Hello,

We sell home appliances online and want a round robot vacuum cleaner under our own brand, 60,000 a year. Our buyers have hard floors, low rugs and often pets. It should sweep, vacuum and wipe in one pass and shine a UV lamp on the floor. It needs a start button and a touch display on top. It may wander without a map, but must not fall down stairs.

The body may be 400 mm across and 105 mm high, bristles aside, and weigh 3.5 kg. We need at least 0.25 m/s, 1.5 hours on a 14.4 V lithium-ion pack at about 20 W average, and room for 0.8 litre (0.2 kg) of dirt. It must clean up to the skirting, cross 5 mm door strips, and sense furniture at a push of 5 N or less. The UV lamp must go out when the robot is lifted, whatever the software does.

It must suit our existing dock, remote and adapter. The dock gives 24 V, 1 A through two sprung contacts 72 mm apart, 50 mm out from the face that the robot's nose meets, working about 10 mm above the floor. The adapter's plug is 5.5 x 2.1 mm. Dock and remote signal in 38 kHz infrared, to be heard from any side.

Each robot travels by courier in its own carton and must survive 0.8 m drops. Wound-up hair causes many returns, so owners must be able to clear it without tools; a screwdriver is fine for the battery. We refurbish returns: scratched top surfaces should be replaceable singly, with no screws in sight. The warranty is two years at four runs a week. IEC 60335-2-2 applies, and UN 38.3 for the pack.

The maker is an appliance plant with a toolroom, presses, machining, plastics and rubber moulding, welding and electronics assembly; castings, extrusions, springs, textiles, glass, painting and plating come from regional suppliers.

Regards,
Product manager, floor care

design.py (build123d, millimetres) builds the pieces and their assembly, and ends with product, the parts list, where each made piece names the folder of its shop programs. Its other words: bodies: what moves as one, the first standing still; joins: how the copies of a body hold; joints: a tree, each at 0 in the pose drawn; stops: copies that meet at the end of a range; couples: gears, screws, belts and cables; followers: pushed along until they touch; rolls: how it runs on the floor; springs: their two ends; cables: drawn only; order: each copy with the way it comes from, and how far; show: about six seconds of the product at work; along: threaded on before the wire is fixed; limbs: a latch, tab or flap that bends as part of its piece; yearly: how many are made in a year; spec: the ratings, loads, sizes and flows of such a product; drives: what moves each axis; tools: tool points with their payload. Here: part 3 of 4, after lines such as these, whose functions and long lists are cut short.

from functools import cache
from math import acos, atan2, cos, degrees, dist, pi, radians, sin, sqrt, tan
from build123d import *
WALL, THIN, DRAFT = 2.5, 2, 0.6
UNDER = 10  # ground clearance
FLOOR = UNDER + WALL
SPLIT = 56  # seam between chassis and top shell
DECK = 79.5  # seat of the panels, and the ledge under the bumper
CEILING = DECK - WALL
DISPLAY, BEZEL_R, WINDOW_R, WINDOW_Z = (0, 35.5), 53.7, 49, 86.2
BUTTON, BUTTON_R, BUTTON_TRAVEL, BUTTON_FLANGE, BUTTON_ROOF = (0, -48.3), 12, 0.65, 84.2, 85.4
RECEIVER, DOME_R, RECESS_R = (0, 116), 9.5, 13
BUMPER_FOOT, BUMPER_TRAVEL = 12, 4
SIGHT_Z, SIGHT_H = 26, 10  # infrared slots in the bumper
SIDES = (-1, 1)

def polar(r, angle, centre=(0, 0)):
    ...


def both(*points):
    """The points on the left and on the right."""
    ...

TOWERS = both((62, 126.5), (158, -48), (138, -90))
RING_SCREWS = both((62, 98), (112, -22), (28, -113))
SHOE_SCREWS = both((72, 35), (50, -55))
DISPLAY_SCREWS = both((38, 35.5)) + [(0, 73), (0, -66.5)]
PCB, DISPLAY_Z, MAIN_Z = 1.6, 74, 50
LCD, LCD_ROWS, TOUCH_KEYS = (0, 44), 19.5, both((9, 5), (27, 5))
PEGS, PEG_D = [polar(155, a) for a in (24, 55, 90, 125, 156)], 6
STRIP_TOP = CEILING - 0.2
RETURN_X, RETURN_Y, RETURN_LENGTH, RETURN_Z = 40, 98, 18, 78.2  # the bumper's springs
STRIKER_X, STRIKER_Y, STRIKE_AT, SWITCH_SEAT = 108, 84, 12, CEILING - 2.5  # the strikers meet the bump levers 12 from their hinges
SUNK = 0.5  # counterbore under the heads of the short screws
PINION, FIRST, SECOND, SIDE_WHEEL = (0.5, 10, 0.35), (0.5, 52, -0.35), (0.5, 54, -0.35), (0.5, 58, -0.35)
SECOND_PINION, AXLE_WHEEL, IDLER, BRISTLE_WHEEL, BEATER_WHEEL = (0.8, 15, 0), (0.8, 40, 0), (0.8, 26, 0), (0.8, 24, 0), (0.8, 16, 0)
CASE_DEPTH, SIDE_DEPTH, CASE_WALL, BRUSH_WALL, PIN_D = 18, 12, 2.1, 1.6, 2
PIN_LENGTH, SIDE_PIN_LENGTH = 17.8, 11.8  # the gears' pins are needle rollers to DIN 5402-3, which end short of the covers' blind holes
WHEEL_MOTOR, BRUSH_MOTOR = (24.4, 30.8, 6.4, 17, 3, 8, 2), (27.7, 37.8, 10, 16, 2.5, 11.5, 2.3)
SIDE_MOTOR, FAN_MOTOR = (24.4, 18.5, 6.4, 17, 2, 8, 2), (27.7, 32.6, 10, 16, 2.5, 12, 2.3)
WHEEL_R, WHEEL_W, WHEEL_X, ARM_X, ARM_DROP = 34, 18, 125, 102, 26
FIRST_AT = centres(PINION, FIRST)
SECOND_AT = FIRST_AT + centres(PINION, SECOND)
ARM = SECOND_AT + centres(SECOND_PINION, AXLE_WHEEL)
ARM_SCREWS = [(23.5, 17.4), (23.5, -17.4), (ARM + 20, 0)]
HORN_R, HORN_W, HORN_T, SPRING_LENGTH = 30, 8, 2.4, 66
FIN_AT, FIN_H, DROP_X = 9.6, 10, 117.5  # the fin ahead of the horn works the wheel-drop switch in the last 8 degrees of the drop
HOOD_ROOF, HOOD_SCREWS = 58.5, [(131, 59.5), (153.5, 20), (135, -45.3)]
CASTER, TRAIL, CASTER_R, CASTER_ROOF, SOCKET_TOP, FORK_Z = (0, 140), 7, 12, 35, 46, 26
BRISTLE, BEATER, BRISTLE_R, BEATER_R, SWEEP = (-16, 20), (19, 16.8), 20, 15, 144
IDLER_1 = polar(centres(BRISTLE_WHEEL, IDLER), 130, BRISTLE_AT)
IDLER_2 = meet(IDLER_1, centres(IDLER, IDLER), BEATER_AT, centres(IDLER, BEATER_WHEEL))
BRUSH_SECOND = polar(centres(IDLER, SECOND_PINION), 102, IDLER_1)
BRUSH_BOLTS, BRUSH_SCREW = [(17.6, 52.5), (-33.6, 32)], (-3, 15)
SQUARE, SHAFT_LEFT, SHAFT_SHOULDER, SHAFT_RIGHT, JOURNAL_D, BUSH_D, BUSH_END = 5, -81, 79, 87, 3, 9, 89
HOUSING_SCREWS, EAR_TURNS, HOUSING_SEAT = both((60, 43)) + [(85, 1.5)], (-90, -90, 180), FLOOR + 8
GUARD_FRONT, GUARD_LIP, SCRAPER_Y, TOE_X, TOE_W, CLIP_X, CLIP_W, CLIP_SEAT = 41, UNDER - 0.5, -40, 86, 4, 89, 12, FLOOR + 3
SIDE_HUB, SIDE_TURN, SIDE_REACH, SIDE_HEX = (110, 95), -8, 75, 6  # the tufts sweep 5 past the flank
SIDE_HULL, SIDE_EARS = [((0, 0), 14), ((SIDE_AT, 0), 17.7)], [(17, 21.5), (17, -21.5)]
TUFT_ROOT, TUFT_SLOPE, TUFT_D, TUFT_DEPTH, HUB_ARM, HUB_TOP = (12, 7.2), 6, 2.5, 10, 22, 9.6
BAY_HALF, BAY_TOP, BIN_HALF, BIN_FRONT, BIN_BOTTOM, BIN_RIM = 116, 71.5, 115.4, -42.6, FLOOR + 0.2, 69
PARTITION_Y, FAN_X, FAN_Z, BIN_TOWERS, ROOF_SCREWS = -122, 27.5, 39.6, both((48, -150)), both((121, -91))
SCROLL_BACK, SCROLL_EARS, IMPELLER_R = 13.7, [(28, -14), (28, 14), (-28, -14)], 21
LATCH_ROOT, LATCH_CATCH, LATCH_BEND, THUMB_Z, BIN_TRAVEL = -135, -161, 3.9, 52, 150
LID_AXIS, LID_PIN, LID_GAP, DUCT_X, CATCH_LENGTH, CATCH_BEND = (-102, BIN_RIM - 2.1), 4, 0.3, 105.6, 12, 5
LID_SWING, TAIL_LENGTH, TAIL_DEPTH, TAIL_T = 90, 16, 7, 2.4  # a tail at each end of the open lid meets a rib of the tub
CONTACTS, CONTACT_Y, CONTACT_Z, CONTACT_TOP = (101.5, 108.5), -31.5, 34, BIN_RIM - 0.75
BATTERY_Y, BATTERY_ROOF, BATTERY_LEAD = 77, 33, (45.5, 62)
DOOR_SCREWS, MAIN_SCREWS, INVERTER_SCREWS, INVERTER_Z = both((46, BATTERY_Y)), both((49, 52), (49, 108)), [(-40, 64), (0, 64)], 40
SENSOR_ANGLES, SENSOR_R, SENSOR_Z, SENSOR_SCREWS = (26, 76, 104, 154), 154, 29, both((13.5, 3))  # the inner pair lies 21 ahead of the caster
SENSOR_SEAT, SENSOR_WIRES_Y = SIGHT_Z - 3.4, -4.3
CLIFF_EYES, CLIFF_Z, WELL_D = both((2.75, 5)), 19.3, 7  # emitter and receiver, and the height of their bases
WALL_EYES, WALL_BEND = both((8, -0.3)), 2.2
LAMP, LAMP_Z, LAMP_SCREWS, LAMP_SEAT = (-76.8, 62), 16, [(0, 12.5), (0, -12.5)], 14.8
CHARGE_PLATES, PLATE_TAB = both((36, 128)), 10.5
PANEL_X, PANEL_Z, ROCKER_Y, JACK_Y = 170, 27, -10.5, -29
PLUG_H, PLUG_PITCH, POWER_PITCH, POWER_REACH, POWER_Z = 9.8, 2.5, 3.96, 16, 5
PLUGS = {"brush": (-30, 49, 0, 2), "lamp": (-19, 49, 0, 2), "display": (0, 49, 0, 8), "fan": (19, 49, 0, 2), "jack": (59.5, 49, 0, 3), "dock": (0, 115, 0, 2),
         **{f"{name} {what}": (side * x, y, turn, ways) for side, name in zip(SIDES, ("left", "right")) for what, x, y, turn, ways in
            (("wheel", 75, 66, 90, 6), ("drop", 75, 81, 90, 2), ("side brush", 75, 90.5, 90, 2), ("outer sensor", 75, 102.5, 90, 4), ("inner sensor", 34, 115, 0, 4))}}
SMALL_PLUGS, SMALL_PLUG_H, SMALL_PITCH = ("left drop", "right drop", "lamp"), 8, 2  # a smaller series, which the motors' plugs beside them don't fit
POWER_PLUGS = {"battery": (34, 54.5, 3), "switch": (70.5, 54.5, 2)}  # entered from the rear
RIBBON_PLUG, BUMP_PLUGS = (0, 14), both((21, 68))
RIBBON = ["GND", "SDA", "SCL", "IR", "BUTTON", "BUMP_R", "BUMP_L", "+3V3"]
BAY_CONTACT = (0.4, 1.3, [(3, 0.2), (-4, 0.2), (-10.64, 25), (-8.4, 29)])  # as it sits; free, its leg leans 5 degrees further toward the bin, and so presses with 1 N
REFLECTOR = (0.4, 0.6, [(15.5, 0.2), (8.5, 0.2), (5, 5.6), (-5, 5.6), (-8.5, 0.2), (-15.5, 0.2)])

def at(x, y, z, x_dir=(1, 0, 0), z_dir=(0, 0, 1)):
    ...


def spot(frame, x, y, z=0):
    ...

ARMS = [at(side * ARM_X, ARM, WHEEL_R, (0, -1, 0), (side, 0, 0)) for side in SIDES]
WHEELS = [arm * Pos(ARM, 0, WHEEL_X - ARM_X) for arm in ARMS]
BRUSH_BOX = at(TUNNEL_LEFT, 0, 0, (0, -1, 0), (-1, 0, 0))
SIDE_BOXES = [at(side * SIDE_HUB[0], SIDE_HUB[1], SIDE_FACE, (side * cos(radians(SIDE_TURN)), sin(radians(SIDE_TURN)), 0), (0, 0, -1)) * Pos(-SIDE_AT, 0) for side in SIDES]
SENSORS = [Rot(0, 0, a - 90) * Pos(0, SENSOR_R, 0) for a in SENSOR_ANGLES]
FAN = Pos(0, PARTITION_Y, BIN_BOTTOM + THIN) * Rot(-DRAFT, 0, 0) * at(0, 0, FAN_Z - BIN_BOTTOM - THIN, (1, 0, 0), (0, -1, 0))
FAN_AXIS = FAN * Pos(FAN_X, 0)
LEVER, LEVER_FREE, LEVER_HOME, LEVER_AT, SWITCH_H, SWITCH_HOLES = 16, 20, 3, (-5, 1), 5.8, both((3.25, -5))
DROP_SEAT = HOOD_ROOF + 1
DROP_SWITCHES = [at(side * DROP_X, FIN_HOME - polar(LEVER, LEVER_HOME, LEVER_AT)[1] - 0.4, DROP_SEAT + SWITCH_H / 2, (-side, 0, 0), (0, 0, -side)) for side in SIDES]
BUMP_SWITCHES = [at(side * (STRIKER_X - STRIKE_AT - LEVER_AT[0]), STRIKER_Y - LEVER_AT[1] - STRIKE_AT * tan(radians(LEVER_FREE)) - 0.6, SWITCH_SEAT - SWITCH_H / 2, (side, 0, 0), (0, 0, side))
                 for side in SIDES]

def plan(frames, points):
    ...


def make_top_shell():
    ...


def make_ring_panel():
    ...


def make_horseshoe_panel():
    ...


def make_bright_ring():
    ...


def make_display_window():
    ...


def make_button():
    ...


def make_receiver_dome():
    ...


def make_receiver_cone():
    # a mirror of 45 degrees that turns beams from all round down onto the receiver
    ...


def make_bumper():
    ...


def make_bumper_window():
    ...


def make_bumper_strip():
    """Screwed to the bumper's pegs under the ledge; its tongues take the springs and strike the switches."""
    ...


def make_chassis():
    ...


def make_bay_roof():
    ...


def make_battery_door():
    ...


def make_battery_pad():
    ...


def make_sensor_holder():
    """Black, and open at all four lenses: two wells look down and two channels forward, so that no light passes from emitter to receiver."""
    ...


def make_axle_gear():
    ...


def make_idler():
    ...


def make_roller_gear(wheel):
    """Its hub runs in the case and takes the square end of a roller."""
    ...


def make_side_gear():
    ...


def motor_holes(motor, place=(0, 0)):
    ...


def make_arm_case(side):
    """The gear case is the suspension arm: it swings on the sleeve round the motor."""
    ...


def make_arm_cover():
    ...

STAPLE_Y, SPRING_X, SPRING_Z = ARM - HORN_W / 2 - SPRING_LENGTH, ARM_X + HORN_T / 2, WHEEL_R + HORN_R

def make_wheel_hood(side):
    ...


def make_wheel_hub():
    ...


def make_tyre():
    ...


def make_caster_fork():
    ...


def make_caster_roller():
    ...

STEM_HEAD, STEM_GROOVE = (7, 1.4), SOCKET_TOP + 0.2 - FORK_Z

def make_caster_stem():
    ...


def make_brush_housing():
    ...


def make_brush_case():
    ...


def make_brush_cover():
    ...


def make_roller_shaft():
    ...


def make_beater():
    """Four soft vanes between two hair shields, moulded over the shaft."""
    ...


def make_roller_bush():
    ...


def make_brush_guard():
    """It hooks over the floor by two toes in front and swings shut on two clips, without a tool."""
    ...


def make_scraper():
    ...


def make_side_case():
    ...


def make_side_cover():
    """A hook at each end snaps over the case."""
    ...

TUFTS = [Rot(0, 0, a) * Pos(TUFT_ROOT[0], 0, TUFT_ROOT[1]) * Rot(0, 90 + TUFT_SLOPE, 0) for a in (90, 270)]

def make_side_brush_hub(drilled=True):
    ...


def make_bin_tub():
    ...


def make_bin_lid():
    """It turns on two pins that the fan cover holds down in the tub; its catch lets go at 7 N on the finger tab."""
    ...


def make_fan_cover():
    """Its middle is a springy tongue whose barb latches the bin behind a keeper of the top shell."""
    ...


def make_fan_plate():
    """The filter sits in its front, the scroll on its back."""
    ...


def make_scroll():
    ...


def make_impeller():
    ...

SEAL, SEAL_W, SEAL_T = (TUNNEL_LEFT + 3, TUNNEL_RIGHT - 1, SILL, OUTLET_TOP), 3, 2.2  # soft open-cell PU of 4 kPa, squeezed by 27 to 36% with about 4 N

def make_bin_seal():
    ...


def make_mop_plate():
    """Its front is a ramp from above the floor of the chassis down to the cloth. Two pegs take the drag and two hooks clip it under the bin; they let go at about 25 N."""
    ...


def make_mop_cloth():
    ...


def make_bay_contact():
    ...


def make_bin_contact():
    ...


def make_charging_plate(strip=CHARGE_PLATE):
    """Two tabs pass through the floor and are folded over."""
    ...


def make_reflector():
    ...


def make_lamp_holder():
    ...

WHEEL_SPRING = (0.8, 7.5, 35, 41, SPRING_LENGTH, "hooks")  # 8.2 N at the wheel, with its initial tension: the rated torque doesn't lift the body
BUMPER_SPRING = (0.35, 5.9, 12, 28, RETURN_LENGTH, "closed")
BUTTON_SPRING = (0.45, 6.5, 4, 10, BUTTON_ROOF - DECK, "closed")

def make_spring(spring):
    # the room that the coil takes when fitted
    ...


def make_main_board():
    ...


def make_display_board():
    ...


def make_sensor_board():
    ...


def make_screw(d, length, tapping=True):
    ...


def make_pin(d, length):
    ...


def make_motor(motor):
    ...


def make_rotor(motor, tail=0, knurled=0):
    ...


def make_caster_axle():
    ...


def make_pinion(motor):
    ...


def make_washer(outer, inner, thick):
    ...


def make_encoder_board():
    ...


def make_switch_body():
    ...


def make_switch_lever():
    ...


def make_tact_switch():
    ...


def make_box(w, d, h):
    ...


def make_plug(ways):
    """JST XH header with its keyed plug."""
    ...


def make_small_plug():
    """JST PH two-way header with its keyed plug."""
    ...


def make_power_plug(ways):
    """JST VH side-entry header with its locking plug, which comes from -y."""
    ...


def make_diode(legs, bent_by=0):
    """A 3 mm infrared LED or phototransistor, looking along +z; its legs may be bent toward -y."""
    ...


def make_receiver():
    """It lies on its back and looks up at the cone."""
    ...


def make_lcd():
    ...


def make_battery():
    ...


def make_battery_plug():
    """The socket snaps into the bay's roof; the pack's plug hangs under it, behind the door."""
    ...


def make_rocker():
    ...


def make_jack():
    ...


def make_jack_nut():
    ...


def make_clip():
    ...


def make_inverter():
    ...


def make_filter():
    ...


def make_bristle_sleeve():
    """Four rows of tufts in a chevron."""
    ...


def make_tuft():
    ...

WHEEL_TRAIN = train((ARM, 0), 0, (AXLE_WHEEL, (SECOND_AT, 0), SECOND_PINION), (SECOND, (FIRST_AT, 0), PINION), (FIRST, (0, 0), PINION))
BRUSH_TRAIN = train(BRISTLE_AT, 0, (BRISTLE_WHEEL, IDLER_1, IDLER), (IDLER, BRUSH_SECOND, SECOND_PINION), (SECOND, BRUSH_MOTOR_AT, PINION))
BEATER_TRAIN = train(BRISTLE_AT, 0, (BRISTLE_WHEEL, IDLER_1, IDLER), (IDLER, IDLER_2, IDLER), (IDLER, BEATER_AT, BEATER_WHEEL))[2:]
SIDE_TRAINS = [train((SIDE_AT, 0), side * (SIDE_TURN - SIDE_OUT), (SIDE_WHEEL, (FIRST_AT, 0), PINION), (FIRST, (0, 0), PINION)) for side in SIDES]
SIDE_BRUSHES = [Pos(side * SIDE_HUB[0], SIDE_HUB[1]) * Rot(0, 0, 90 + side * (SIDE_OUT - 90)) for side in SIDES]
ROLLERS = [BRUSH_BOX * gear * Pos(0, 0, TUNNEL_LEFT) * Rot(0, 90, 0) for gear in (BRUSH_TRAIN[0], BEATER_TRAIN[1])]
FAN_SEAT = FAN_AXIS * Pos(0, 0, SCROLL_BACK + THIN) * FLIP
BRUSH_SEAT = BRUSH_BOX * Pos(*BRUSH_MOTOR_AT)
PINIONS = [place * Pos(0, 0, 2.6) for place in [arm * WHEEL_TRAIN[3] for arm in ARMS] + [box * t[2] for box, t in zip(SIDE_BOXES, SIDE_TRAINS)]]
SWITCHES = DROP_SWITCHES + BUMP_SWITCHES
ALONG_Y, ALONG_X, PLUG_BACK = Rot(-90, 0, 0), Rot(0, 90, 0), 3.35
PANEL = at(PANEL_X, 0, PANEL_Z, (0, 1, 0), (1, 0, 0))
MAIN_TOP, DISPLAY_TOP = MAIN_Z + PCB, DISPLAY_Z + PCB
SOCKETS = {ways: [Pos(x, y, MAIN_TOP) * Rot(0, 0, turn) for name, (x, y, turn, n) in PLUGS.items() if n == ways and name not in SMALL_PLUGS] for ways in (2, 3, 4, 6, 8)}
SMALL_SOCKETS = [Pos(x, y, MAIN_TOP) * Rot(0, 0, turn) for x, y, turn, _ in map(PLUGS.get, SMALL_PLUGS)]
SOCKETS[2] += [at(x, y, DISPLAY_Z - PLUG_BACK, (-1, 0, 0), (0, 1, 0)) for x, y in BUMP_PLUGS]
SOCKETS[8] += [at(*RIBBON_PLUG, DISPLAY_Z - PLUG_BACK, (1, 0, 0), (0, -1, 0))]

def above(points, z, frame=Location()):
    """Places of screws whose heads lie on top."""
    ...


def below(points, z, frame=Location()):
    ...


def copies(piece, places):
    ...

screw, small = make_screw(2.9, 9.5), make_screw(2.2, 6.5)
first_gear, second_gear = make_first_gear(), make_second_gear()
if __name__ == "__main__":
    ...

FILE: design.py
    downward, forward = make_diode(SENSOR_Z - CLIFF_Z), make_diode(WALL_BEND, SENSOR_Z - SIGHT_Z)
    assembly = Compound(children=[
        make_chassis(),  # Chassis-1
        make_top_shell(),  # Top shell-1
        make_ring_panel(),  # Ring panel-1
        make_horseshoe_panel(),  # Horseshoe panel-1
        Pos(*DISPLAY) * make_bright_ring(),  # Bright ring-1
        Pos(*DISPLAY, WINDOW_Z) * make_display_window(),  # Display window-1
        Pos(*BUTTON) * make_button(),  # Button-1
        Pos(*BUTTON, DECK) * make_spring(BUTTON_SPRING),  # Button spring-1
        Pos(*RECEIVER) * make_receiver_dome(),  # Receiver dome-1
        Pos(*RECEIVER) * make_receiver_cone(),  # Receiver cone-1
        *copies(screw, below(TOWERS, SPLIT - WALL)),  # Shell screw
        *copies(small, below(RING_SCREWS + SHOE_SCREWS, CEILING + SUNK)),  # Panel screw
        make_bumper(),  # Bumper-1
        make_bumper_window(),  # Bumper window-1
        make_bumper_strip(),  # Bumper strip-1
        *copies(small, below(PEGS, STRIP_TOP - WALL + SUNK)),  # Strip screw
        *copies(make_spring(BUMPER_SPRING), [Pos(side * RETURN_X, RETURN_Y, RETURN_Z) * ALONG_Y for side in SIDES]),  # Bumper spring
        *copies(make_switch_body(), SWITCHES),  # Microswitch
        *copies(make_switch_lever(), [s * Pos(*LEVER_AT) * Rot(0, 0, LEVER_FREE) for s in SWITCHES]),  # Switch lever
        *copies(make_screw(2.2, 13), above(plan(DROP_SWITCHES, SWITCH_HOLES), DROP_SEAT + SWITCH_H) + below(plan(BUMP_SWITCHES, SWITCH_HOLES), SWITCH_SEAT - SWITCH_H)),  # Switch screw
        Pos(0, 0, DISPLAY_Z) * make_display_board(),  # Display board-1
        *copies(small, below(DISPLAY_SCREWS, DISPLAY_Z)),  # Display screw
        Pos(*LCD, DISPLAY_TOP) * make_lcd(),  # LCD-1
        *copies(make_washer(7, 6.2, WINDOW_Z - DISPLAY_TOP), above(TOUCH_KEYS, DISPLAY_TOP)),  # Touch spring
        Pos(*RECEIVER, DISPLAY_TOP) * make_receiver(),  # Infrared receiver-1
        Pos(*BUTTON, DISPLAY_TOP) * make_tact_switch(),  # Button switch-1
        Pos(*BUTTON, DISPLAY_TOP + 0.75) * make_pin(2.5, 0.75),  # Button switch cap-1
        ARMS[0] * make_arm_case(-1),  # Left arm case-1
        ARMS[1] * make_arm_case(1),  # Right arm case-1
        *copies(make_arm_cover(), ARMS),  # Arm cover
        *copies(make_screw(2.2, 9.5), [p for arm in ARMS for p in above(ARM_SCREWS, CASE_DEPTH + THIN, arm)]),  # Arm screw
        *copies(make_motor(WHEEL_MOTOR), ARMS),  # Wheel motor
        *copies(make_rotor(WHEEL_MOTOR, 5.5), ARMS),  # Wheel rotor
        *copies(make_encoder_board(), [arm * Pos(0, 0, -WHEEL_MOTOR[1] - 2.5) for arm in ARMS]),  # Encoder board
        *copies(make_washer(13, 1.97, 3), [arm * Pos(0, 0, -WHEEL_MOTOR[1] - 7.3) for arm in ARMS]),  # Encoder magnet
        *copies(make_screw(3, 5, False), [p for arm in ARMS for p in above(motor_holes(WHEEL_MOTOR), THIN, arm)]),  # Wheel motor screw

        *copies(make_screw(2.5, 5, False), above(motor_holes(BRUSH_MOTOR), THIN, BRUSH_SEAT) + above(motor_holes(FAN_MOTOR), THIN, FAN_SEAT)),  # Motor screw
        *copies(make_pinion(WHEEL_MOTOR), PINIONS),  # Pinion
        BRUSH_BOX * BRUSH_TRAIN[3] * Pos(0, 0, 6.2) * make_pinion(BRUSH_MOTOR),  # Brush pinion-1
        *copies(first_gear, [arm * WHEEL_TRAIN[2] for arm in ARMS] + [box * t[1] for box, t in zip(SIDE_BOXES, SIDE_TRAINS)]),  # First gear
        *copies(second_gear, [arm * WHEEL_TRAIN[1] for arm in ARMS] + [BRUSH_BOX * BRUSH_TRAIN[2]]),  # Second gear
        *copies(make_axle_gear(), [arm * WHEEL_TRAIN[0] for arm in ARMS]),  # Axle gear
        *copies(make_pin(PIN_D, PIN_LENGTH), [p for arm in ARMS for p in above([(FIRST_AT, 0), (SECOND_AT, 0)], 1, arm)] + above([BRUSH_SECOND, IDLER_1, IDLER_2], 1, BRUSH_BOX)),  # Gear pin
        *copies(make_wheel_hub(), WHEELS),  # Wheel hub
        *copies(make_tyre(), WHEELS),  # Tyre
        *copies(screw, [wheel * Pos(0, 0, 9.5) for wheel in WHEELS]),  # Wheel screw
        make_wheel_hood(-1),  # Left wheel hood-1
        make_wheel_hood(1),  # Right wheel hood-1
        *copies(screw, above(both(*HOOD_SCREWS), WHEEL_R + WALL)),  # Hood screw
        *copies(make_spring(WHEEL_SPRING), [Pos(side * SPRING_X, STAPLE_Y, SPRING_Z) * ALONG_Y for side in SIDES]),  # Wheel spring
        Pos(*CASTER) * make_caster_fork(),  # Caster fork-1
        Pos(*CASTER, FORK_Z) * make_caster_stem(),  # Caster stem-1
        Pos(*CASTER, FORK_Z + STEM_GROOVE + 0.025) * make_clip(),  # Caster clip-1
        Pos(CASTER[0] - 10, CASTER[1] - TRAIL, CASTER_R) * ALONG_X * make_caster_axle(),  # Caster axle-1
        Pos(CASTER[0], CASTER[1] - TRAIL, CASTER_R) * ALONG_X * make_caster_roller(),  # Caster roller-1
        make_brush_housing(),  # Brush housing-1
        *copies(screw, above(HOUSING_SCREWS, HOUSING_SEAT + WALL)),  # Housing screw
        BRUSH_BOX * make_brush_case(),  # Brush case-1
        BRUSH_BOX * make_brush_cover(),  # Brush cover-1
        *copies(make_screw(2.9, 32), above(BRUSH_BOLTS, CASE_DEPTH + THIN, BRUSH_BOX)),  # Brush case screw
        above([BRUSH_SCREW], CASE_DEPTH + THIN, BRUSH_BOX)[0] * make_screw(2.2, 9.5),  # Brush cover screw-1
        BRUSH_SEAT * make_motor(BRUSH_MOTOR),  # Brush motor-1
        BRUSH_SEAT * make_rotor(BRUSH_MOTOR),  # Brush rotor-1
        *copies(make_idler(), [BRUSH_BOX * BRUSH_TRAIN[1], BRUSH_BOX * BEATER_TRAIN[0]]),  # Idler
        BRUSH_BOX * BRUSH_TRAIN[0] * make_roller_gear(BRISTLE_WHEEL),  # Bristle gear-1
        BRUSH_BOX * BEATER_TRAIN[1] * make_roller_gear(BEATER_WHEEL),  # Beater gear-1
        *copies(make_roller_shaft(), ROLLERS),  # Roller shaft
        ROLLERS[0] * make_bristle_sleeve(),  # Bristle sleeve-1
        ROLLERS[1] * make_beater(),  # Beater-1
        *copies(make_roller_bush(), [Pos(BUSH_END, y, z) * Rot(0, -90, 0) for y, z in (BRISTLE, BEATER)]),  # Roller bush
        make_brush_guard(),  # Brush guard-1
        Pos(0, SCRAPER_Y, UNDER) * make_scraper(),  # Scraper-1
        *copies(make_side_case(), SIDE_BOXES),  # Side case
        *copies(make_side_cover(), SIDE_BOXES),  # Side cover
        *copies(screw, [p for box in SIDE_BOXES for p in below(SIDE_EARS, 0, box)]),  # Side case screw
        *copies(make_motor(SIDE_MOTOR), SIDE_BOXES),  # Side motor
        *copies(make_rotor(SIDE_MOTOR), SIDE_BOXES),  # Side rotor
        *copies(make_screw(2, 5, False), [p for box in SIDE_BOXES for p in above(motor_holes(SIDE_MOTOR), THIN, box)]),  # Side motor screw
        *copies(make_pin(PIN_D, SIDE_PIN_LENGTH), [box * Pos(FIRST_AT, 0, 1) for box in SIDE_BOXES]),  # Side gear pin
        *copies(make_side_gear(), [box * t[0] for box, t in zip(SIDE_BOXES, SIDE_TRAINS)]),  # Side gear
        *copies(make_washer(13, 8.1, 1), above(both(SIDE_HUB), HUB_TOP)),  # Felt washer
        *copies(make_side_brush_hub(), SIDE_BRUSHES),  # Side brush hub
        *copies(make_tuft(), [hub * tuft for hub in SIDE_BRUSHES for tuft in TUFTS]),  # Tuft
        *copies(make_screw(2.2, 9.5), below(both(SIDE_HUB), HUB_TOP - 4.6)),  # Side brush screw
        make_bin_tub(),  # Bin tub-1
        make_bin_lid(),  # Bin lid-1
        make_fan_cover(),  # Fan cover-1
        *copies(make_screw(2.2, 9.5), below(BIN_TOWERS, BIN_RIM - 8 - WALL)),  # Fan cover screw
        FAN * make_fan_plate(),  # Fan plate-1
        FAN * make_filter(),  # Filter-1
        FAN_AXIS * make_scroll(),  # Scroll-1
        *copies(make_screw(2.2, 9.5), above(SCROLL_EARS, SCROLL_BACK + THIN, FAN_AXIS)),  # Scroll screw
        FAN_SEAT * make_motor(FAN_MOTOR),  # Fan motor-1
        FAN_SEAT * make_rotor(FAN_MOTOR, knurled=7),  # Fan rotor-1
        FAN_AXIS * make_impeller(),  # Impeller-1
        at(0, BIN_FRONT + SEAL_T, 0, (1, 0, 0), (0, -1, 0)) * make_bin_seal(),  # Bin seal-1
        *copies(make_bin_contact(), above([(x, BIN_FRONT - 1) for x in CONTACTS], CONTACT_TOP)),  # Bin contact
        make_mop_plate(),  # Mop plate-1
        make_mop_cloth(),  # Mop cloth-1
        *copies(make_bay_contact(), above([(x, CONTACT_Y) for x in CONTACTS], CONTACT_Z)),  # Bay contact
        *copies(small, above([(x, CONTACT_Y) for x in CONTACTS], CONTACT_Z + BAY_CONTACT[0])),  # Contact screw
        Pos(0, 0, BAY_TOP) * make_bay_roof(),  # Bay roof-1
        *copies(screw, above(ROOF_SCREWS, BAY_TOP + THIN)),  # Roof screw
        Pos(0, BATTERY_Y, BATTERY_ROOF - 19) * make_battery(),  # Battery-1
        Pos(*BATTERY_LEAD, BATTERY_ROOF) * make_battery_plug(),  # Battery plug-1
        Pos(0, BATTERY_Y, UNDER) * make_battery_door(),  # Battery door-1
        Pos(0, BATTERY_Y, UNDER + THIN) * make_battery_pad(),  # Battery pad-1
        *copies(screw, below(DOOR_SCREWS, FLOOR)),  # Door screw
        *copies(make_charging_plate(), above(CHARGE_PLATES, UNDER)),  # Charging plate
        Pos(0, 0, MAIN_Z) * make_main_board(),  # Main board-1
        *copies(screw, above(MAIN_SCREWS, MAIN_TOP)),  # Main board screw
        *copies(make_plug(2), SOCKETS[2]),  # Two-way plug
        *copies(make_small_plug(), SMALL_SOCKETS),  # Small plug
        SOCKETS[3][0] * make_plug(3),  # Jack lead plug-1
        Pos(*POWER_PLUGS["battery"][:2], MAIN_TOP) * make_power_plug(3),  # Three-way plug-1
        Pos(*POWER_PLUGS["switch"][:2], MAIN_TOP) * make_power_plug(2),  # Rocker plug-1
        *copies(make_plug(4), SOCKETS[4]),  # Four-way plug
        *copies(make_plug(6), SOCKETS[6]),  # Six-way plug
        *copies(make_plug(8), SOCKETS[8]),  # Eight-way plug
        *copies(make_sensor_holder(), SENSORS),  # Sensor holder
        *copies(make_sensor_board(), [s * Pos(0, 0, SENSOR_Z) for s in SENSORS]),  # Sensor board
        *copies(downward, [s * Pos(*CLIFF_EYES[0], CLIFF_Z) * Rot(180, 0, 90) for s in SENSORS]),  # Cliff emitter
        *copies(downward, [s * Pos(*CLIFF_EYES[1], CLIFF_Z) * Rot(180, 0, 90) for s in SENSORS]),  # Cliff sensor
        *copies(forward, [s * Pos(*WALL_EYES[0], SIGHT_Z) * ALONG_Y for s in SENSORS]),  # Wall emitter
        *copies(forward, [s * Pos(*WALL_EYES[1], SIGHT_Z) * ALONG_Y for s in SENSORS]),  # Wall sensor
        *copies(make_screw(2.2, 13), [p for s in SENSORS for p in above(SENSOR_SCREWS, SENSOR_Z + PCB, s)]),  # Sensor screw
        Pos(*LAMP, FLOOR - 1) * make_box(36, 14, 1),  # Lamp pane-1
        Pos(LAMP[0] - 18, LAMP[1], LAMP_Z) * ALONG_X * make_pin(4, 36),  # UV lamp-1
        *copies(make_lamp_holder(), [at(LAMP[0] + side * 13, LAMP[1], LAMP_Z, (0, side, 0), (side, 0, 0)) for side in SIDES]),  # Lamp holder
        Pos(*LAMP, LAMP_SEAT) * make_reflector(),  # Reflector-1
        *copies(make_screw(2.2, 4.5), above(LAMP_SCREWS, LAMP_SEAT + REFLECTOR[0], Pos(*LAMP))),  # Reflector screw
        Pos(INVERTER_SCREWS[0][0] / 2, INVERTER_SCREWS[0][1], INVERTER_Z) * make_inverter(),  # Inverter-1
        *copies(small, above(INVERTER_SCREWS, INVERTER_Z + PCB)),  # Inverter screw
        PANEL * Pos(ROCKER_Y, 0) * make_rocker(),  # Power switch-1
        PANEL * Pos(JACK_Y, 0) * make_jack(),  # Charging jack-1
        PANEL * Pos(JACK_Y, 0, -6.4) * Rot(0, 0, 90) * make_jack_nut(),  # Jack nut-1
    ])


# ================================================================ the product
X, Y, Z, BACK, DOWN, LEFT = [1, 0, 0], [0, 1, 0], [0, 0, 1], [0, -1, 0], [0, 0, -1], [-1, 0, 0]
NAMES = ("left", "right")
SATIN, BLACK, WHITE = "#2b2825 paint", "#1b1b1b plastic", "#eeeae0 plastic"


def named(piece, *numbers):
    return [f"{piece}-{n}" for n in numbers]


def every(piece, count, first=1):
    return named(piece, *range(first, first + count))


def axis_of(frame, way=1):
    return [round(way * v, 5) for v in Plane(frame).z_dir]


def made(material, finish, *names, **more):
    return {n: {"folder": n.lower().replace(" ", "_"), "material": material, "finish": finish, **more} for n in names}


def bought(what, *names, **more):
    return {n: {"bought": what, **more} for n in names}


def motor_unit(name, what, motor, grams):
    holes = [{"male": False, "d": motor[4], "pitch": {2: 0.4, 2.5: 0.45, 3: 0.5}[motor[4]], "from": [x, y, 0], "to": [x, y, -4]} for x, y in motor_holes(motor)]
    return {**bought(what, f"{name} motor", finish="zinc steel", material="steel", grams=grams, threads=holes), **bought(what, f"{name} rotor", finish="steel", material="steel")}


def hinge(name, on, frame, **more):
    return {"name": name, "type": "hinge", "on": on, "moves": name, "at": spot(frame, 0, 0, 8), "axis": axis_of(frame), **more}


def mesh(follows, drive, follower, driver, follower_teeth, driver_teeth):
    return {"follows": follows, "drive": drive, "ratio": -driver_teeth[1] / follower_teeth[1], "between": [follower, driver]}


def put(names, way=Z, travel=90, **more):
    return {"put": [names] if isinstance(names, str) else names, "from": way, "travel": travel, **more}


def group(name, first, *steps):
    return {"group": name, "steps": [{"put": [first]}, *steps]}


def loom(d, colours, corners, start="frame", end="frame", pitch=(0, 0, 0)):
    """Cores bundled along straight runs with round bends; at the start they fan out to terminals that lie pitch apart."""
    colours, cores = colours.split(), []
    ring = d / 2 / sin(pi / len(colours)) + 0.02 if len(colours) > 1 else 0
    r = 3.4 * d + ring
    for k, colour in enumerate(colours):
        points = [Vector(c) + Vector(pitch) * (k - (len(colours) - 1) / 2) * (n < 2) for n, c in enumerate(corners)]
        ways = [(b - a).normalized() for a, b in zip(points, points[1:])]
        aside = (ways[0].cross(ways[1]).normalized() * ring).rotate(Axis((0, 0, 0), ways[0]), 360 * k / len(colours))
        through = [(points[0] + aside, ways[0])]
        for corner, a, b in zip(points[1:], ways, ways[1:]):
            turn, axis = a.get_angle(b), Axis((0, 0, 0), a.cross(b))
            centre = corner + (b - a).normalized() * r / cos(radians(turn / 2))
            spoke = corner - a * r * tan(radians(turn / 2)) + aside - centre
            bend = [(centre + spoke.rotate(axis, angle), a.rotate(axis, angle)) for angle in (0, turn / 2, turn)]
            through += [(p, way) for p, way in bend if (p - through[-1][0]).length > 0.5 and (p - points[-1]).length > 0.5 + ring]
            aside = aside.rotate(axis, turn)
        through.append((points[-1] + aside, ways[-1]))
        if start != end:  # the first bend hangs free, and takes up the joint's swing
            del through[1:4]
        on = [start] + [start if start == end else "frame"] * (len(through) - 2) + [end]
        cores.append({"d": d, "finish": f"{colour} plastic", "through": [[body, [round(v, 2) for v in p], [round(v, 3) for v in way]] for body, (p, way) in zip(on, through)]})
    return cores


def motor_tags(seat, motor):
    return [spot(seat, 0, way * (motor[0] / 2 - 3.5), -motor[1] - 1.5) for way in (-1, 1)]


def to_plug(name, z, along=0):
    """The last two corners of a lead that comes down into a plug of the main board."""
    x, y, turn, _ = PLUGS[name]
    return [(*polar(along, turn, (x, y)), height) for height in (z, MAIN_TOP + (SMALL_PLUG_H if name in SMALL_PLUGS else PLUG_H))]


def to_power_plug(name, y):
    """The last two corners of a lead that runs forward into a side-entry plug."""
    x, pins, _ = POWER_PLUGS[name]
    return [(x, end, MAIN_TOP + POWER_Z) for end in (y, pins - POWER_REACH)]


pieces = {
    **made("ABS", SATIN, "Top shell", "Ring panel", "Horseshoe panel"),
    **made("ABS", "#2b2c2a plastic", "Bumper"),
    **made("ABS", "chrome", "Bright ring", "Button", "Receiver cone"),
    **made("acrylic", "#161615 plastic", "Display window"),
    **made("PC", "#3a2c2e plastic", "Receiver dome"),
    **made("PC", "#24151a plastic", "Bumper window"),
    **made("ABS", BLACK, "Chassis", "Bumper strip", "Bay roof", "Battery door", "Left wheel hood", "Right wheel hood", "Wheel hub", "Brush housing",
           "Brush guard", "Bin tub", "Fan cover", "Fan plate", "Scroll", "Mop plate", "Sensor holder"),
    **made("ABS", "#55585c plastic", "Bin lid"),
    **made("PA6", "#55585c plastic", "Left arm case", "Right arm case", "Arm cover"),
    **made("acetal (POM)", WHITE, "First gear", "Axle gear", "Idler", "Roller bush", "Impeller"),
    **made("PA6", "#e4dcc0 plastic", "Second gear", "Side gear", "Bristle gear", "Beater gear"),
    **made("acetal (POM)", BLACK, "Caster fork", "Brush case", "Brush cover", "Side case", "Side cover"),
    **made("PA6", "#303030 plastic", "Caster roller"),
    **made("PP", BLACK, "Side brush hub"),
    **made("TPE", "#2a2a2a rubber", "Tyre"),
    **made("TPE", "#6a6d70 rubber", "Beater"),
    **made("rubber NR", "#4a4a4a rubber", "Scraper"),
    **made("silicone", "#d8d8d2 rubber", "Lamp holder"),
    **made("foam", "#202020 foam", "Bin seal", "Battery pad"),
    **made("fabric", "#5b8fd0 fabric", "Mop cloth"),
    **made("spring steel", "steel", "Wheel spring", "Bumper spring", "Button spring"),
    **made("cold-heading steel C10C", "zinc steel", "Caster stem"),
    **made("free-cutting steel 11SMnPb30", "zinc steel", "Roller shaft"),
    **made("brass C260", "nickel", "Charging plate", set=True),
    **made("brass C260", "nickel", "Bin contact"),
    **made("phosphor bronze", "nickel", "Bay contact", flexible=True),
    **made("aluminium 1050-H14", "aluminium", "Reflector"),
    **made("FR4", "green", "Main board", "Display board", "Sensor board"),
    **bought("TAPPING 2.9x9.5", "Shell screw", "Hood screw", "Housing screw", "Side case screw", "Roof screw", "Door screw", "Main board screw", "Wheel screw"),
    **bought("TAPPING 2.9x32", "Brush case screw"),
    **bought("TAPPING 2.2x4.5", "Reflector screw"),
    **bought("TAPPING 2.2x6.5", "Panel screw", "Strip screw", "Display screw", "Contact screw", "Inverter screw"),
    **bought("TAPPING 2.2x9.5", "Arm screw", "Brush cover screw", "Side brush screw", "Fan cover screw", "Scroll screw"),
    **bought("TAPPING 2.2x13", "Switch screw", "Sensor screw"),
    **bought("ISO7045 M3x5", "Wheel motor screw"),  # all motor screws carry a thread-locking patch
    **bought("ISO7045 M2.5x5", "Motor screw"),
    **bought("ISO7045 M2x5", "Side motor screw"),
    **bought("hardened steel pin 2 x 17.8 h13 (DIN 5402-3 needle)", "Gear pin", finish="steel", material="steel", grams=0.44),
    **bought("hardened steel pin 2 x 11.8 h13 (DIN 5402-3 needle)", "Side gear pin", finish="steel", material="steel", grams=0.29),
    **bought("steel pin 3 x 20, knurled at one end", "Caster axle", finish="zinc steel", material="steel", grams=1.1),
    **bought("DIN6799 3.2", "Caster clip"),
    **bought("SWITCH rocker", "Power switch"),
    **bought("JACK 5.5x2.1", "Charging jack"),
    **bought("ISO4035 M8x1", "Jack nut"),
    **motor_unit("Wheel", "DC motor RK-370 12 V 2 W, 6000 rpm", WHEEL_MOTOR, 54),
    **motor_unit("Brush", "DC motor RS-385 12 V 6 W, 9400 rpm", BRUSH_MOTOR, 80),
    **motor_unit("Side", "DC motor RF-320 12 V 1 W, 5100 rpm", SIDE_MOTOR, 32),
    **motor_unit("Fan", "DC motor RS-365 12 V 8 W, 14000 rpm, knurled shaft", FAN_MOTOR, 62),
    **bought("brass pinion, module 0.5, 10 teeth, for a 2 shaft", "Pinion", finish="brass", material="brass", grams=0.6),
    **bought("brass pinion, module 0.5, 10 teeth, for a 2.3 shaft", "Brush pinion", finish="brass", material="brass", grams=0.6),
    **bought("Hall encoder board for 370 motors, 5 V", "Encoder board", finish="green plastic", material="FR4", grams=2),
    **bought("plastic-bonded encoder magnet 13 x 3, 14 poles, for a 2 shaft", "Encoder magnet", finish="#333333 plastic", material="ferrite", grams=1.5),
    **bought("lever microswitch 12.8 x 6.5 x 5.8, 30 V 1 A", "Microswitch", finish=BLACK, material="PA6", grams=0.6),
    **bought("lever microswitch 12.8 x 6.5 x 5.8, 30 V 1 A", "Switch lever", finish="steel", material="steel", grams=0.2),
    **bought("tactile switch 5.2 x 5.2 x 1.5, 1.6 N", "Button switch", "Button switch cap", finish="steel", material="steel"),
    **bought("segment LCD 62 x 40 with backlight, 3.3 V", "LCD", finish="#1a2228 plastic", material="glass", grams=22),
    **bought("touch key spring 7 x 12", "Touch spring", finish="nickel", material="steel", grams=0.3),  # squeezed to 10.6 under the window
    **bought("infrared receiver TSOP38238", "Infrared receiver", finish=BLACK, material="epoxy", grams=0.4),
    **bought("infrared LED TSAL4400, 3 mm, half angle 25 degrees", "Cliff emitter", finish="#5a6a8a plastic", material="epoxy", grams=0.15),
    **bought("infrared LED SFH 4350, 3 mm, half angle 13 degrees", "Wall emitter", finish="#5a6a8a plastic", material="epoxy", grams=0.15),
    **bought("phototransistor SFH 309 FA, 3 mm, half angle 12 degrees, daylight filter", "Cliff sensor", "Wall sensor", finish="#20243a plastic", material="epoxy", grams=0.15),
    **bought("JST VH side-entry header and plug, 3 ways, 10 A", "Three-way plug", finish=WHITE, material="PA6", grams=2),
    **bought("JST VH side-entry header and plug, 2 ways, 10 A", "Rocker plug", finish=WHITE, material="PA6", grams=1.4),
    **bought("JST PH header and plug, 2 ways, 2 A", "Small plug", finish=WHITE, material="PA6", grams=0.3),
    **bought("JST XH header and plug, 3 ways, 3 A", "Jack lead plug", finish=WHITE, material="PA6", grams=0.75),  # the middle way is empty; the 24 V lead fits no other socket
    **{f"{word}-way plug": {"bought": f"JST XH header and plug, {ways} ways, 3 A", "finish": WHITE, "material": "PA6", "grams": 0.25 * ways}
       for word, ways in (("Two", 2), ("Four", 4), ("Six", 6), ("Eight", 8))},
    **bought("lithium-ion battery pack 4S 18650, 14.4 V 3000 mAh, with protection board and thermistor", "Battery", finish="#2a62c4 plastic", material="PVC", grams=230),
    **bought("Micro-Fit 3.0 panel socket and latching plug, 3 ways, 7 A", "Battery plug", finish=BLACK, material="PA6", grams=1.5),
    **bought("UV-C cold-cathode lamp 4 x 36, 1 W", "UV lamp", finish="#c9c2f2 plastic", material="glass", grams=1),
    **bought("quartz glass pane 36 x 14 x 1", "Lamp pane", finish="clear", material="glass", grams=1.1),
    **bought("cold-cathode inverter module, 12 to 18 V, 1.5 W", "Inverter", finish="#c98a2c plastic", material="FR4", grams=9),
    **bought("pleated HEPA filter 99 x 44 x 8 with foam edge, mesh face and pull tabs", "Filter", finish="#f4f4f0 plastic", material="PP", grams=8),
    **bought("nylon roller brush sleeve 40 x 144, square bore 5", "Bristle sleeve", finish="#b9c230 plastic", material="PA6", grams=22),
    **bought("nylon bristle tuft 2.5 x 63", "Tuft", finish=BLACK, material="PA6", grams=0.3),
    **bought("felt washer 13 x 8 x 1", "Felt washer", finish="#d9d4c4 felt", material="felt", grams=0.05),
}

bodies = {
    "frame": ["Chassis-1"],
    "bumper": ["Bumper-1", "Bumper window-1", "Bumper strip-1", *every("Strip screw", 5)],
    "button": ["Button-1"], "button switch": ["Button switch cap-1"],
    "caster": ["Caster fork-1", "Caster stem-1", "Caster clip-1", "Caster axle-1"], "caster roller": ["Caster roller-1"],
    "bristle roller": ["Bristle gear-1", "Roller shaft-1", "Bristle sleeve-1"], "beater roller": ["Beater gear-1", "Roller shaft-2", "Beater-1"],
    "first idler": ["Idler-1"], "second idler": ["Idler-2"], "brush gear": ["Second gear-3"], "brush rotor": ["Brush rotor-1", "Brush pinion-1"],
    "bin": ["Bin tub-1", "Fan cover-1", *every("Fan cover screw", 2), "Fan plate-1", "Filter-1", "Scroll-1", *every("Scroll screw", 3), "Fan motor-1",
            *named("Motor screw", 3, 4), "Bin seal-1", *every("Bin contact", 2), "Mop plate-1", "Mop cloth-1"],
    "bin lid": ["Bin lid-1"], "fan": ["Fan rotor-1", "Impeller-1"],
}
joints = [
    {"name": "bumper", "type": "slide", "on": "frame", "moves": "bumper", "at": [*PEGS[2], DECK], "axis": BACK, "range": [0, BUMPER_TRAVEL]},  # it also yaws 0.8 degrees each way
    {"name": "button", "type": "slide", "on": "frame", "moves": "button", "at": [*BUTTON, BUTTON_ROOF], "axis": DOWN, "range": [0, BUTTON_TRAVEL]},
    {"name": "button switch", "type": "slide", "on": "frame", "moves": "button switch", "at": [*BUTTON, DISPLAY_TOP + 1], "axis": DOWN, "range": [0, 0.35]},
    hinge("caster", "frame", Pos(*CASTER, CASTER_ROOF - 3)),
    hinge("caster roller", "caster", Pos(CASTER[0] - 8, CASTER[1] - TRAIL, CASTER_R) * ALONG_X),
    *[hinge(name, "frame", BRUSH_BOX * place) for name, place in zip(("bristle roller", "first idler", "brush gear", "brush rotor", "second idler", "beater roller"), BRUSH_TRAIN + BEATER_TRAIN)],
    {"name": "bin", "type": "slide", "on": "frame", "moves": "bin", "at": [0, -90, FAN_Z], "axis": BACK, "range": [0, BIN_TRAVEL], "comes_out": True, "after": {"bin latch": LATCH_BEND},
     "holds_by": ["Fan cover-1", "Top shell-1"]},
    {"name": "bin lid", "type": "hinge", "on": "bin", "moves": "bin lid", "at": [0, *LID_AXIS], "axis": X, "range": [0, LID_SWING],
     "after": {"bin latch": LATCH_BEND, "bin": BIN_TRAVEL, "lid catch": CATCH_BEND}, "holds_by": ["Bin lid-1", "Bin tub-1"]},
    hinge("fan", "bin", FAN_AXIS),
]
couples = [
    mesh("first idler", "bristle roller", "Idler-1", "Bristle gear-1", IDLER, BRISTLE_WHEEL),
    mesh("second idler", "first idler", "Idler-2", "Idler-1", IDLER, IDLER),
    mesh("beater roller", "second idler", "Beater gear-1", "Idler-2", BEATER_WHEEL, IDLER),
    mesh("brush gear", "first idler", "Second gear-3", "Idler-1", SECOND_PINION, IDLER),
    mesh("brush rotor", "brush gear", "Brush pinion-1", "Second gear-3", PINION, SECOND),
]
stops = [{"joint": "bumper", "at": end, "between": ["Bumper-1", "Top shell-1"]} for end in (0, BUMPER_TRAVEL)] + [
    {"joint": "button", "at": 0, "between": ["Button-1", "Ring panel-1"]},
    {"joint": "button", "at": BUTTON_TRAVEL, "between": ["Button-1", "Button switch cap-1"]},  # the switch bottoms
    {"joint": "bin", "at": 0, "between": ["Bin tub-1", "Chassis-1"]},
    *[{"joint": "bin lid", "at": end, "between": ["Bin lid-1", "Bin tub-1"]} for end in (0, LID_SWING)]]
followers = [{"joint": "button switch", "between": ["Button switch cap-1", "Button-1"], "toward": -1}]
springs = [{"copy": "Button spring-1", "from": ["frame", [*BUTTON, DECK]], "to": ["button", [*BUTTON, BUTTON_ROOF]]}]
# ratings at the joint: the motor's torque through 8.6:1, 75:1 and 30:1, less the gears' losses
drives = [{"joint": "bristle roller", "by": ["Brush motor-1", "Brush rotor-1"], "rated": 0.045, "peak": 0.18, "speed": 6500, "brake": False},
          {"joint": "fan", "by": ["Fan motor-1", "Fan rotor-1"], "rated": 0.004, "peak": 0.02, "speed": 84000, "brake": False}]
sockets = [c for word, ways in (("Two", 2), ("Four", 4), ("Six", 6), ("Eight", 8)) for c in every(f"{word}-way plug", len(SOCKETS[ways]))]
display_sockets = [*every("Two-way plug", 2, len(SOCKETS[2]) - 1), "Eight-way plug-2"]
main_sockets = [c for c in sockets if c not in display_sockets] + ["Three-way plug-1", "Rocker plug-1", "Jack lead plug-1", *every("Small plug", len(SMALL_PLUGS))]
eyes = ["Cliff emitter", "Cliff sensor", "Wall emitter", "Wall sensor"]
display_parts = ["LCD-1", "Infrared receiver-1", *every("Touch spring", 4)]
joins = [
    ["Display window-1", "Bright ring-1", "glue"], ["Bumper window-1", "Bumper-1", "glue"], ["Battery pad-1", "Battery door-1", "glue"], ["Bin seal-1", "Bin tub-1", "glue"],
    ["Mop cloth-1", "Mop plate-1", "glue"],  # a strip of hook tape holds it, and presses it 0.5 onto the floor
    ["Filter-1", "Fan plate-1", "press"],  # by its foam edge, which is drawn squeezed
    ["Mop plate-1", "Bin tub-1", "snap"], ["Brush guard-1", "Chassis-1", "snap"], ["Receiver cone-1", "Receiver dome-1", "glue"], ["Impeller-1", "Fan rotor-1", "press"],
    ["Caster stem-1", "Caster fork-1", "press"], ["Caster axle-1", "Caster fork-1", "press"], ["Brush pinion-1", "Brush rotor-1", "press"],
    ["Bristle sleeve-1", "Roller shaft-1", "press"], ["Beater-1", "Roller shaft-2", "overmould"], ["Power switch-1", "Chassis-1", "snap"], ["Battery plug-1", "Chassis-1", "snap"],
    *[[c, "Brush case-1", "press"] for c in every("Gear pin", 3, 5)],  # all gear pins stand in blind holes at both ends
    *[[c, "Main board-1", "solder"] for c in main_sockets], *[[c, "Display board-1", "solder"] for c in [*display_sockets, *display_parts, "Button switch-1"]],
    *[[f"{eye}-{n}", f"Sensor board-{n}", "solder"] for eye in eyes for n in (1, 2, 3, 4)],
]
arm_groups, side_steps, side_brush_steps, cables = [], [], [], []

for n, side, name, arm, box, side_train in zip((1, 2), SIDES, NAMES, ARMS, SIDE_BOXES, SIDE_TRAINS):
    case, hood, out, inward = f"{name.title()} arm case-1", f"{name.title()} wheel hood-1", [side, 0, 0], [-side, 0, 0]
    pair, three = (2 * n - 1, 2 * n), (3 * n - 2, 3 * n - 1, 3 * n)
    bodies |= {
        f"{name} arm": [case, f"Arm cover-{n}", f"Wheel motor-{n}", f"Encoder board-{n}", *named("Arm screw", *three), *named("Wheel motor screw", *pair), *named("Gear pin", *pair)],
        f"{name} wheel": [f"Axle gear-{n}", f"Wheel hub-{n}", f"Tyre-{n}", f"Wheel screw-{n}"],
        f"{name} second gear": [f"Second gear-{n}"], f"{name} first gear": [f"First gear-{n}"], f"{name} wheel rotor": [f"Wheel rotor-{n}", f"Pinion-{n}", f"Encoder magnet-{n}"],
        f"{name} side brush": [f"Side gear-{n}", f"Side brush hub-{n}", f"Side brush screw-{n}", *named("Tuft", *pair)],
        f"{name} side gear": [f"First gear-{n + 2}"], f"{name} side rotor": [f"Side rotor-{n}", f"Pinion-{n + 2}"],
        f"{name} drop lever": [f"Switch lever-{n}"], f"{name} bump lever": [f"Switch lever-{n + 2}"]}
    joints += [
        hinge(f"{name} arm", "frame", arm, axis=X, range=[0, ARM_DROP], lifted=True),
        *[hinge(f"{name} {part}", f"{name} arm", arm * place) for part, place in zip(("wheel", "second gear", "first gear", "wheel rotor"), WHEEL_TRAIN)],
        *[hinge(f"{name} {part}", "frame", box * place) for part, place in zip(("side brush", "side gear", "side rotor"), side_train)],
        hinge(f"{name} drop lever", "frame", SWITCHES[n - 1] * Pos(*LEVER_AT, -8), range=[LEVER_HOME - LEVER_FREE, 0]),
        hinge(f"{name} bump lever", "frame", SWITCHES[n + 1] * Pos(*LEVER_AT, -8), range=[LEVER_HOME - LEVER_FREE, 0])]
    couples += [
        mesh(f"{name} second gear", f"{name} wheel", f"Second gear-{n}", f"Axle gear-{n}", SECOND_PINION, AXLE_WHEEL),
        mesh(f"{name} first gear", f"{name} second gear", f"First gear-{n}", f"Second gear-{n}", PINION, SECOND),
        mesh(f"{name} wheel rotor", f"{name} first gear", f"Pinion-{n}", f"First gear-{n}", PINION, FIRST),
        mesh(f"{name} side gear", f"{name} side brush", f"First gear-{n + 2}", f"Side gear-{n}", PINION, SIDE_WHEEL),
        mesh(f"{name} side rotor", f"{name} side gear", f"Pinion-{n + 2}", f"First gear-{n + 2}", PINION, FIRST)]
    stops += [{"joint": f"{name} arm", "at": end, "between": [case, hood]} for end in (0, ARM_DROP)]
    followers += [{"joint": f"{name} drop lever", "between": [f"Switch lever-{n}", case], "toward": 1},
                  {"joint": f"{name} bump lever", "between": [f"Switch lever-{n + 2}", "Bumper strip-1"], "toward": 1}]
    springs += [{"copy": f"Wheel spring-{n}", "from": ["frame", [side * SPRING_X, STAPLE_Y, SPRING_Z]], "to": [f"{name} arm", [side * SPRING_X, STAPLE_Y + SPRING_LENGTH, SPRING_Z]]},
                {"copy": f"Bumper spring-{n}", "from": ["frame", [side * RETURN_X, RETURN_Y, RETURN_Z]], "to": ["bumper", [side * RETURN_X, RETURN_Y + RETURN_LENGTH, RETURN_Z]]}]
    drives += [{"joint": f"{name} wheel", "by": [f"Wheel motor-{n}", f"Wheel rotor-{n}"], "rated": 0.12, "peak": 0.45, "speed": 480, "brake": False},
               {"joint": f"{name} side brush", "by": [f"Side motor-{n}", f"Side rotor-{n}"], "rated": 0.02, "peak": 0.09, "speed": 1020, "brake": False}]
    joins += [[f"Tyre-{n}", f"Wheel hub-{n}", "overmould"], [f"Pinion-{n}", f"Wheel rotor-{n}", "press"], [f"Encoder magnet-{n}", f"Wheel rotor-{n}", "press"],
              [f"Encoder board-{n}", f"Wheel motor-{n}", "solder"], [f"Pinion-{n + 2}", f"Side rotor-{n}", "press"], [f"Side gear pin-{n}", f"Side case-{n}", "press"],
              [f"Bin contact-{n}", "Bin tub-1", "snap"], [f"Side cover-{n}", f"Side case-{n}", "snap"],
              [f"Lamp holder-{n}", "UV lamp-1", "press"], *[[c, case, "press"] for c in named("Gear pin", *pair)],
              [f"Charging plate-{n}", "Chassis-1", "stake"],  # its tabs are folded over, not upset
              *[[c, f"Side brush hub-{n}", "press"] for c in named("Tuft", *pair)]]  # each tuft is driven in with a wire anchor
    arm_groups += [
        group(f"{name} wheel", f"Wheel hub-{n}", put(f"Tyre-{n}", out, 25)),  # moulded on, not pushed on
        group(f"{name} arm", case, put([f"Wheel motor-{n}", f"Wheel rotor-{n}"], inward, 25), put(named("Wheel motor screw", *pair), out, 30), put(f"Encoder board-{n}", inward, 15),
              put(f"Encoder magnet-{n}", inward, 15), put(f"Pinion-{n}", out, 25), put(named("Gear pin", *pair), out, 25), put(f"First gear-{n}", out, 25), put(f"Second gear-{n}", out, 25),
              put(f"Axle gear-{n}", out, 25), put(f"Arm cover-{n}", out, 25), put(named("Arm screw", *three), out, 25), put(f"@{name} wheel", out, 20), put(f"Wheel screw-{n}", out, 30)),
        put(f"@{name} arm"), put(hood), put(named("Hood screw", *three)),
        put([f"Microswitch-{n}", f"Switch lever-{n}"], Z, 30), put(named("Switch screw", *pair), Z, 30), put(f"Wheel spring-{n}", Z, 30)]
    side_steps += [
        group(f"{name} side drive", f"Side case-{n}", put([f"Side motor-{n}", f"Side rotor-{n}"], Z, 20), put(named("Side motor screw", *pair), DOWN, 25), put(f"Pinion-{n + 2}", DOWN, 20),
              put(f"Side gear pin-{n}", DOWN, 20), put(f"First gear-{n + 2}", DOWN, 20), put(f"Side gear-{n}", DOWN, 20), put(f"Side cover-{n}", DOWN, 20)),
        put(f"@{name} side drive"), put(named("Side case screw", *pair))]
    side_brush_steps += [
        put(f"Felt washer-{n}", DOWN, 15),
        group(f"{name} side brush", f"Side brush hub-{n}", *[put(c, axis_of(SIDE_BRUSHES[n - 1] * t), 15) for c, t in zip(named("Tuft", *pair), TUFTS)]),
        put(f"@{name} side brush", DOWN, 15), put(f"Side brush screw-{n}", DOWN, 20)]

    # the leads of one side
    def run(*corners):
        return [(side * x, y, z) for x, y, z in corners]

    plate, lever_z = (CHARGE_PLATES[1][0], CHARGE_PLATES[1][1] + PLATE_TAB - 2), SWITCH_SEAT - SWITCH_H / 2
    drop_tags, bump_tags = spot(DROP_SWITCHES[1], 0, -8.5, -SWITCH_H / 2), spot(BUMP_SWITCHES[1], -2.5, -9.5)
    cables += loom(0.8, "red black green orange yellow white", run((65.5, ARM + 12.2, WHEEL_R), (65.5, 75, WHEEL_R), (91, 75, WHEEL_R), (91, 75, 70.5)) + to_plug(f"{name} wheel", 70.5), f"{name} arm")
    cables += loom(0.9, "blue blue", run(drop_tags, (*drop_tags[:2], 70.5), (DROP_X, 58, 70.5), (DROP_X, 71, 61.4), (DROP_X, 81, 61.4), (98, 81, 61.4), (88, 81, 68))
                   + to_plug(f"{name} drop", 68), pitch=(10, 0, 0))
    cables += loom(0.9, "green green", run(bump_tags, (bump_tags[0], 59.5, lever_z), (62, 59.5, lever_z), (48, 88, 71), (21, 88, 71), (21, BUMP_PLUGS[1][1] + PLUG_H, 71)), pitch=(5, 0, 0))
    cables += loom(1.4, "black" if side > 0 else "red", run((*plate, FLOOR + 0.4), (*plate, 55), (1.25, 128, 55), (1.25, 128, 67)) + to_plug("dock", 67, side * 1.25))
    for where, sensor, corners in (("outer", SENSORS[0], [(127, 84, 46), (92, 102.5, 46), (92, 102.5, 69.2)]), ("inner", SENSORS[1], [])):
        (x, y, z), along = spot(sensor, 0, SENSOR_WIRES_Y, SENSOR_Z + PCB), Plane(sensor).x_dir * 2.54
        cores = "red black yellow white" if side > 0 else "white yellow black red"  # the boards aren't handed: red is on the supply pad of each
        cables += loom(0.9, cores, run((x, y, z), (x, y, 46 if corners else 69.2), *corners) + to_plug(f"{name} {where} sensor", 69.2), pitch=run(along)[0])
    for colour, way, (x, y, z) in zip(("black", "red"), (-1, 1), sorted(motor_tags(box, SIDE_MOTOR), key=lambda tag: tag[1])):
        cables += loom(1.1, colour, [(x + side * 1.2, y, z), *run((87, y, z), (87, y, 66))] + to_plug(f"{name} side brush", 66, 1.25 * way))

# Rails and loads. The 12 V motors are pulsed down from the pack's voltage; the dock and its mains adapter are products of their own.
#   14.4 V pack (5 A time-lag fuse, rocker in the plus lead), 4.3 A with all motors stalled: 7 A battery plug, 10 A board plugs, 20 AWG battery and switch leads
#   24 V 1 A from dock plates or jack: dock and jack leads, to a CN3704 charger (16.8 V, 0.74 A, pack thermistor) that works without the controller, and to the 5 V converter
#   wheel motors, 0.25 A (0.64 A limit, which spares the gears in a jam): DRV8871 bridges; Hall encoders, 5 V, open collectors to timer inputs; one six-way lead each
#   brush motor, 0.75 A (2 A limit): DRV8870 bridge, brush lead. Side motors, 0.08 A: low-side MOSFETs, side brush leads
#   each of these three has a shunt by which the controller finds a jam, and a resettable fuse that trips if it doesn't
#   fan, 0.6 A: low-side MOSFET with a shunt, fan leads, bay and bin contacts, two leads in the bin's duct
#   UV inverter, 0.1 A: low-side MOSFET whose gate passes through both wheel-drop switches (closed until a wheel has dropped 20), lamp lead and drop leads
#   5 V 0.4 A (step-down converter, off under 12.5 V) and 3.3 V: controller; four rim sensor boards by their four-way leads; display board by the ribbon
#   button, touch keys, LCD, receiver and both bump switches, 3.3 V: display board, ribbon. The button stops all drives; the rocker cuts their supply.
ROCKER_TAG, JACK_TAG = (PANEL_X - 15, ROCKER_Y, PANEL_Z + 2.4), (PANEL_X - 10.5, JACK_Y, PANEL_Z + 3.25)
LOW_TAG, HIGH_TAG = motor_tags(BRUSH_SEAT, BRUSH_MOTOR)
LAMP_ENDS, INVERTER_OUT = [(LAMP[0] + reach, LAMP[1], LAMP_Z) for reach in (-18, 18)], (INVERTER_SCREWS[0][0] - 4, INVERTER_SCREWS[0][1], INVERTER_Z + 1)
LAMP_TURNS = [LAMP[0] + reach for reach in (-21.6, 21.6)]
cables += [
    *loom(1.4, "red black white", [(35, BATTERY_LEAD[1], 17.3), (*BATTERY_LEAD, 17.3), (*BATTERY_LEAD, BATTERY_ROOF - 10)]),
    *loom(1.4, "red black white", [(*BATTERY_LEAD, BATTERY_ROOF + 6.5), (*BATTERY_LEAD, 45.3), (34, 42, 45.3), (34, 30, 45.3)] + to_power_plug("battery", 30)),
    *loom(1.4, "red red", [ROCKER_TAG, (*ROCKER_TAG[:2], 69.5), (142, -33.5, 69.5), (95, -33.5, 69.5), (75, 5, 64)] + to_power_plug("switch", 24), pitch=(0, 7, 0)),
    *loom(1.2, "orange black", [JACK_TAG, (*JACK_TAG[:2], 72.5), (90, JACK_Y, 72.5), (59.5, 25, 69)] + to_plug("jack", 69), pitch=(3, 0, 0)),
    *loom(1.3, "black", [LOW_TAG, (-28, *LOW_TAG[1:]), (-31.25, 34, 44), (-31.25, 34, 68.5)] + to_plug("brush", 68.5, -1.25)),
    *loom(1.3, "red", [HIGH_TAG, (-28.75, *HIGH_TAG[1:]), (-28.75, 28, HIGH_TAG[2]), (-28.75, 38, 68.5)] + to_plug("brush", 68.5, 1.25)),
    *loom(0.9, "red black", [(-12, 56, INVERTER_Z + 1), (-12, 47, INVERTER_Z + 1), (-19, 35, INVERTER_Z + 1), (-19, 35, 68)] + to_plug("lamp", 68)),
    *loom(1, "white", [LAMP_ENDS[0], (LAMP_TURNS[0], LAMP[1], LAMP_Z), (LAMP_TURNS[0], 70.5, LAMP_Z), (LAMP_TURNS[0], 70.5, 27), (-58.5, 70.5, 27), (-58.5, 70.5, 41), (-50, 68, 41),
                       (INVERTER_OUT[0], 68, 41)]),
    *loom(1, "white", [LAMP_ENDS[1], (LAMP_TURNS[1], LAMP[1], LAMP_Z), (LAMP_TURNS[1], LAMP[1], INVERTER_OUT[2]), (INVERTER_OUT[0], 60, INVERTER_OUT[2])])]
for x in (PLUG_PITCH * (k - 3.5) for k in range(len(RIBBON))):
    cables += loom(1, "white", [(x, RIBBON_PLUG[1] - PLUG_H, 71), (x, -22, 71), (x, -22, 56), (x, 36, 56), (x, 36, 66)] + to_plug("display", 66, x))
for x, colour, way, tag in zip(CONTACTS, ("red", "black"), (-1, 1), motor_tags(FAN_SEAT, FAN_MOTOR)):
    z = 62.5 + 1.2 * way
    cables += loom(1.3, colour, [(x, CONTACT_Y, CONTACT_Z + 2.1), (x, CONTACT_Y, z - 8), (88, CONTACT_Y, z - 8), (19 + way, 25, z - 6), (19 + way, 37, z - 6), (19 + way, 37, 67)]
                   + to_plug("fan", 67, 1.25 * way))
    cables += loom(1.2, colour, [(x, BIN_FRONT - 2.5, z + 1), (x, -50, z + 1), (110.6, -54, z + 2), (110.6, -130, z + 2), (68, -150, z + 2), (56, -162, tag[2]), (41, *tag[1:]), (FAN_X + 1.2, *tag[1:])], "bin", "bin")

bin_steps = [
    group("fan", "Scroll-1", put(["Fan motor-1", "Fan rotor-1"], axis_of(FAN), 25), put(named("Motor screw", 3, 4), axis_of(FAN, -1), 25), put("Impeller-1", axis_of(FAN, -1), 20),
          put("Fan plate-1", axis_of(FAN, -1), 20), put(every("Scroll screw", 3), axis_of(FAN), 50), put("Filter-1", axis_of(FAN, -1), 25)),
    group("mop", "Mop plate-1", put("Mop cloth-1", DOWN, 10)),
    group("bin", "Bin tub-1", put(every("Bin contact", 2), Z, 20), put("@fan", list(Plane(FAN).y_dir), 60), put("Bin lid-1", Z, 20), put("Fan cover-1", Z, 25),
          put(every("Fan cover screw", 2), DOWN, 60), put("Bin seal-1", Y, 10), put("@mop", DOWN, 15)),
    put("@bin", BACK, BIN_TRAVEL + 5)]
top_steps = [
    group("display", "Display board-1", put(display_parts, Z, 20), put(["Button switch-1", "Button switch cap-1"], Z, 10), put(display_sockets, DOWN, 10)),
    group("bumper", "Bumper-1", put("Bumper window-1", BACK, 160)),
    group("dome", "Receiver dome-1", put("Receiver cone-1", DOWN, 15)),
    group("top", "Top shell-1", put(["Bright ring-1", "Button spring-1"], Z, 20), put("@dome", Z, 20), put("Button-1", Z, 20), put("Ring panel-1", Z, 20), put("Horseshoe panel-1", Z, 20),
          put(every("Panel screw", 10), DOWN, 30), put("@display", DOWN, 40), put(every("Display screw", 4), DOWN, 30), put("Display window-1", Z, 10), put("@bumper", Z, 80),
          put("Bumper strip-1", DOWN, 70), put(every("Strip screw", 5), DOWN, 70), put(every("Bumper spring", 2), DOWN, 30),
          *[put([f"Microswitch-{n}", f"Switch lever-{n}"], DOWN, 30) for n in (3, 4)], put(every("Switch screw", 4, 5), DOWN, 30)),
    put("@top"), put(every("Shell screw", 6), DOWN, 60)]
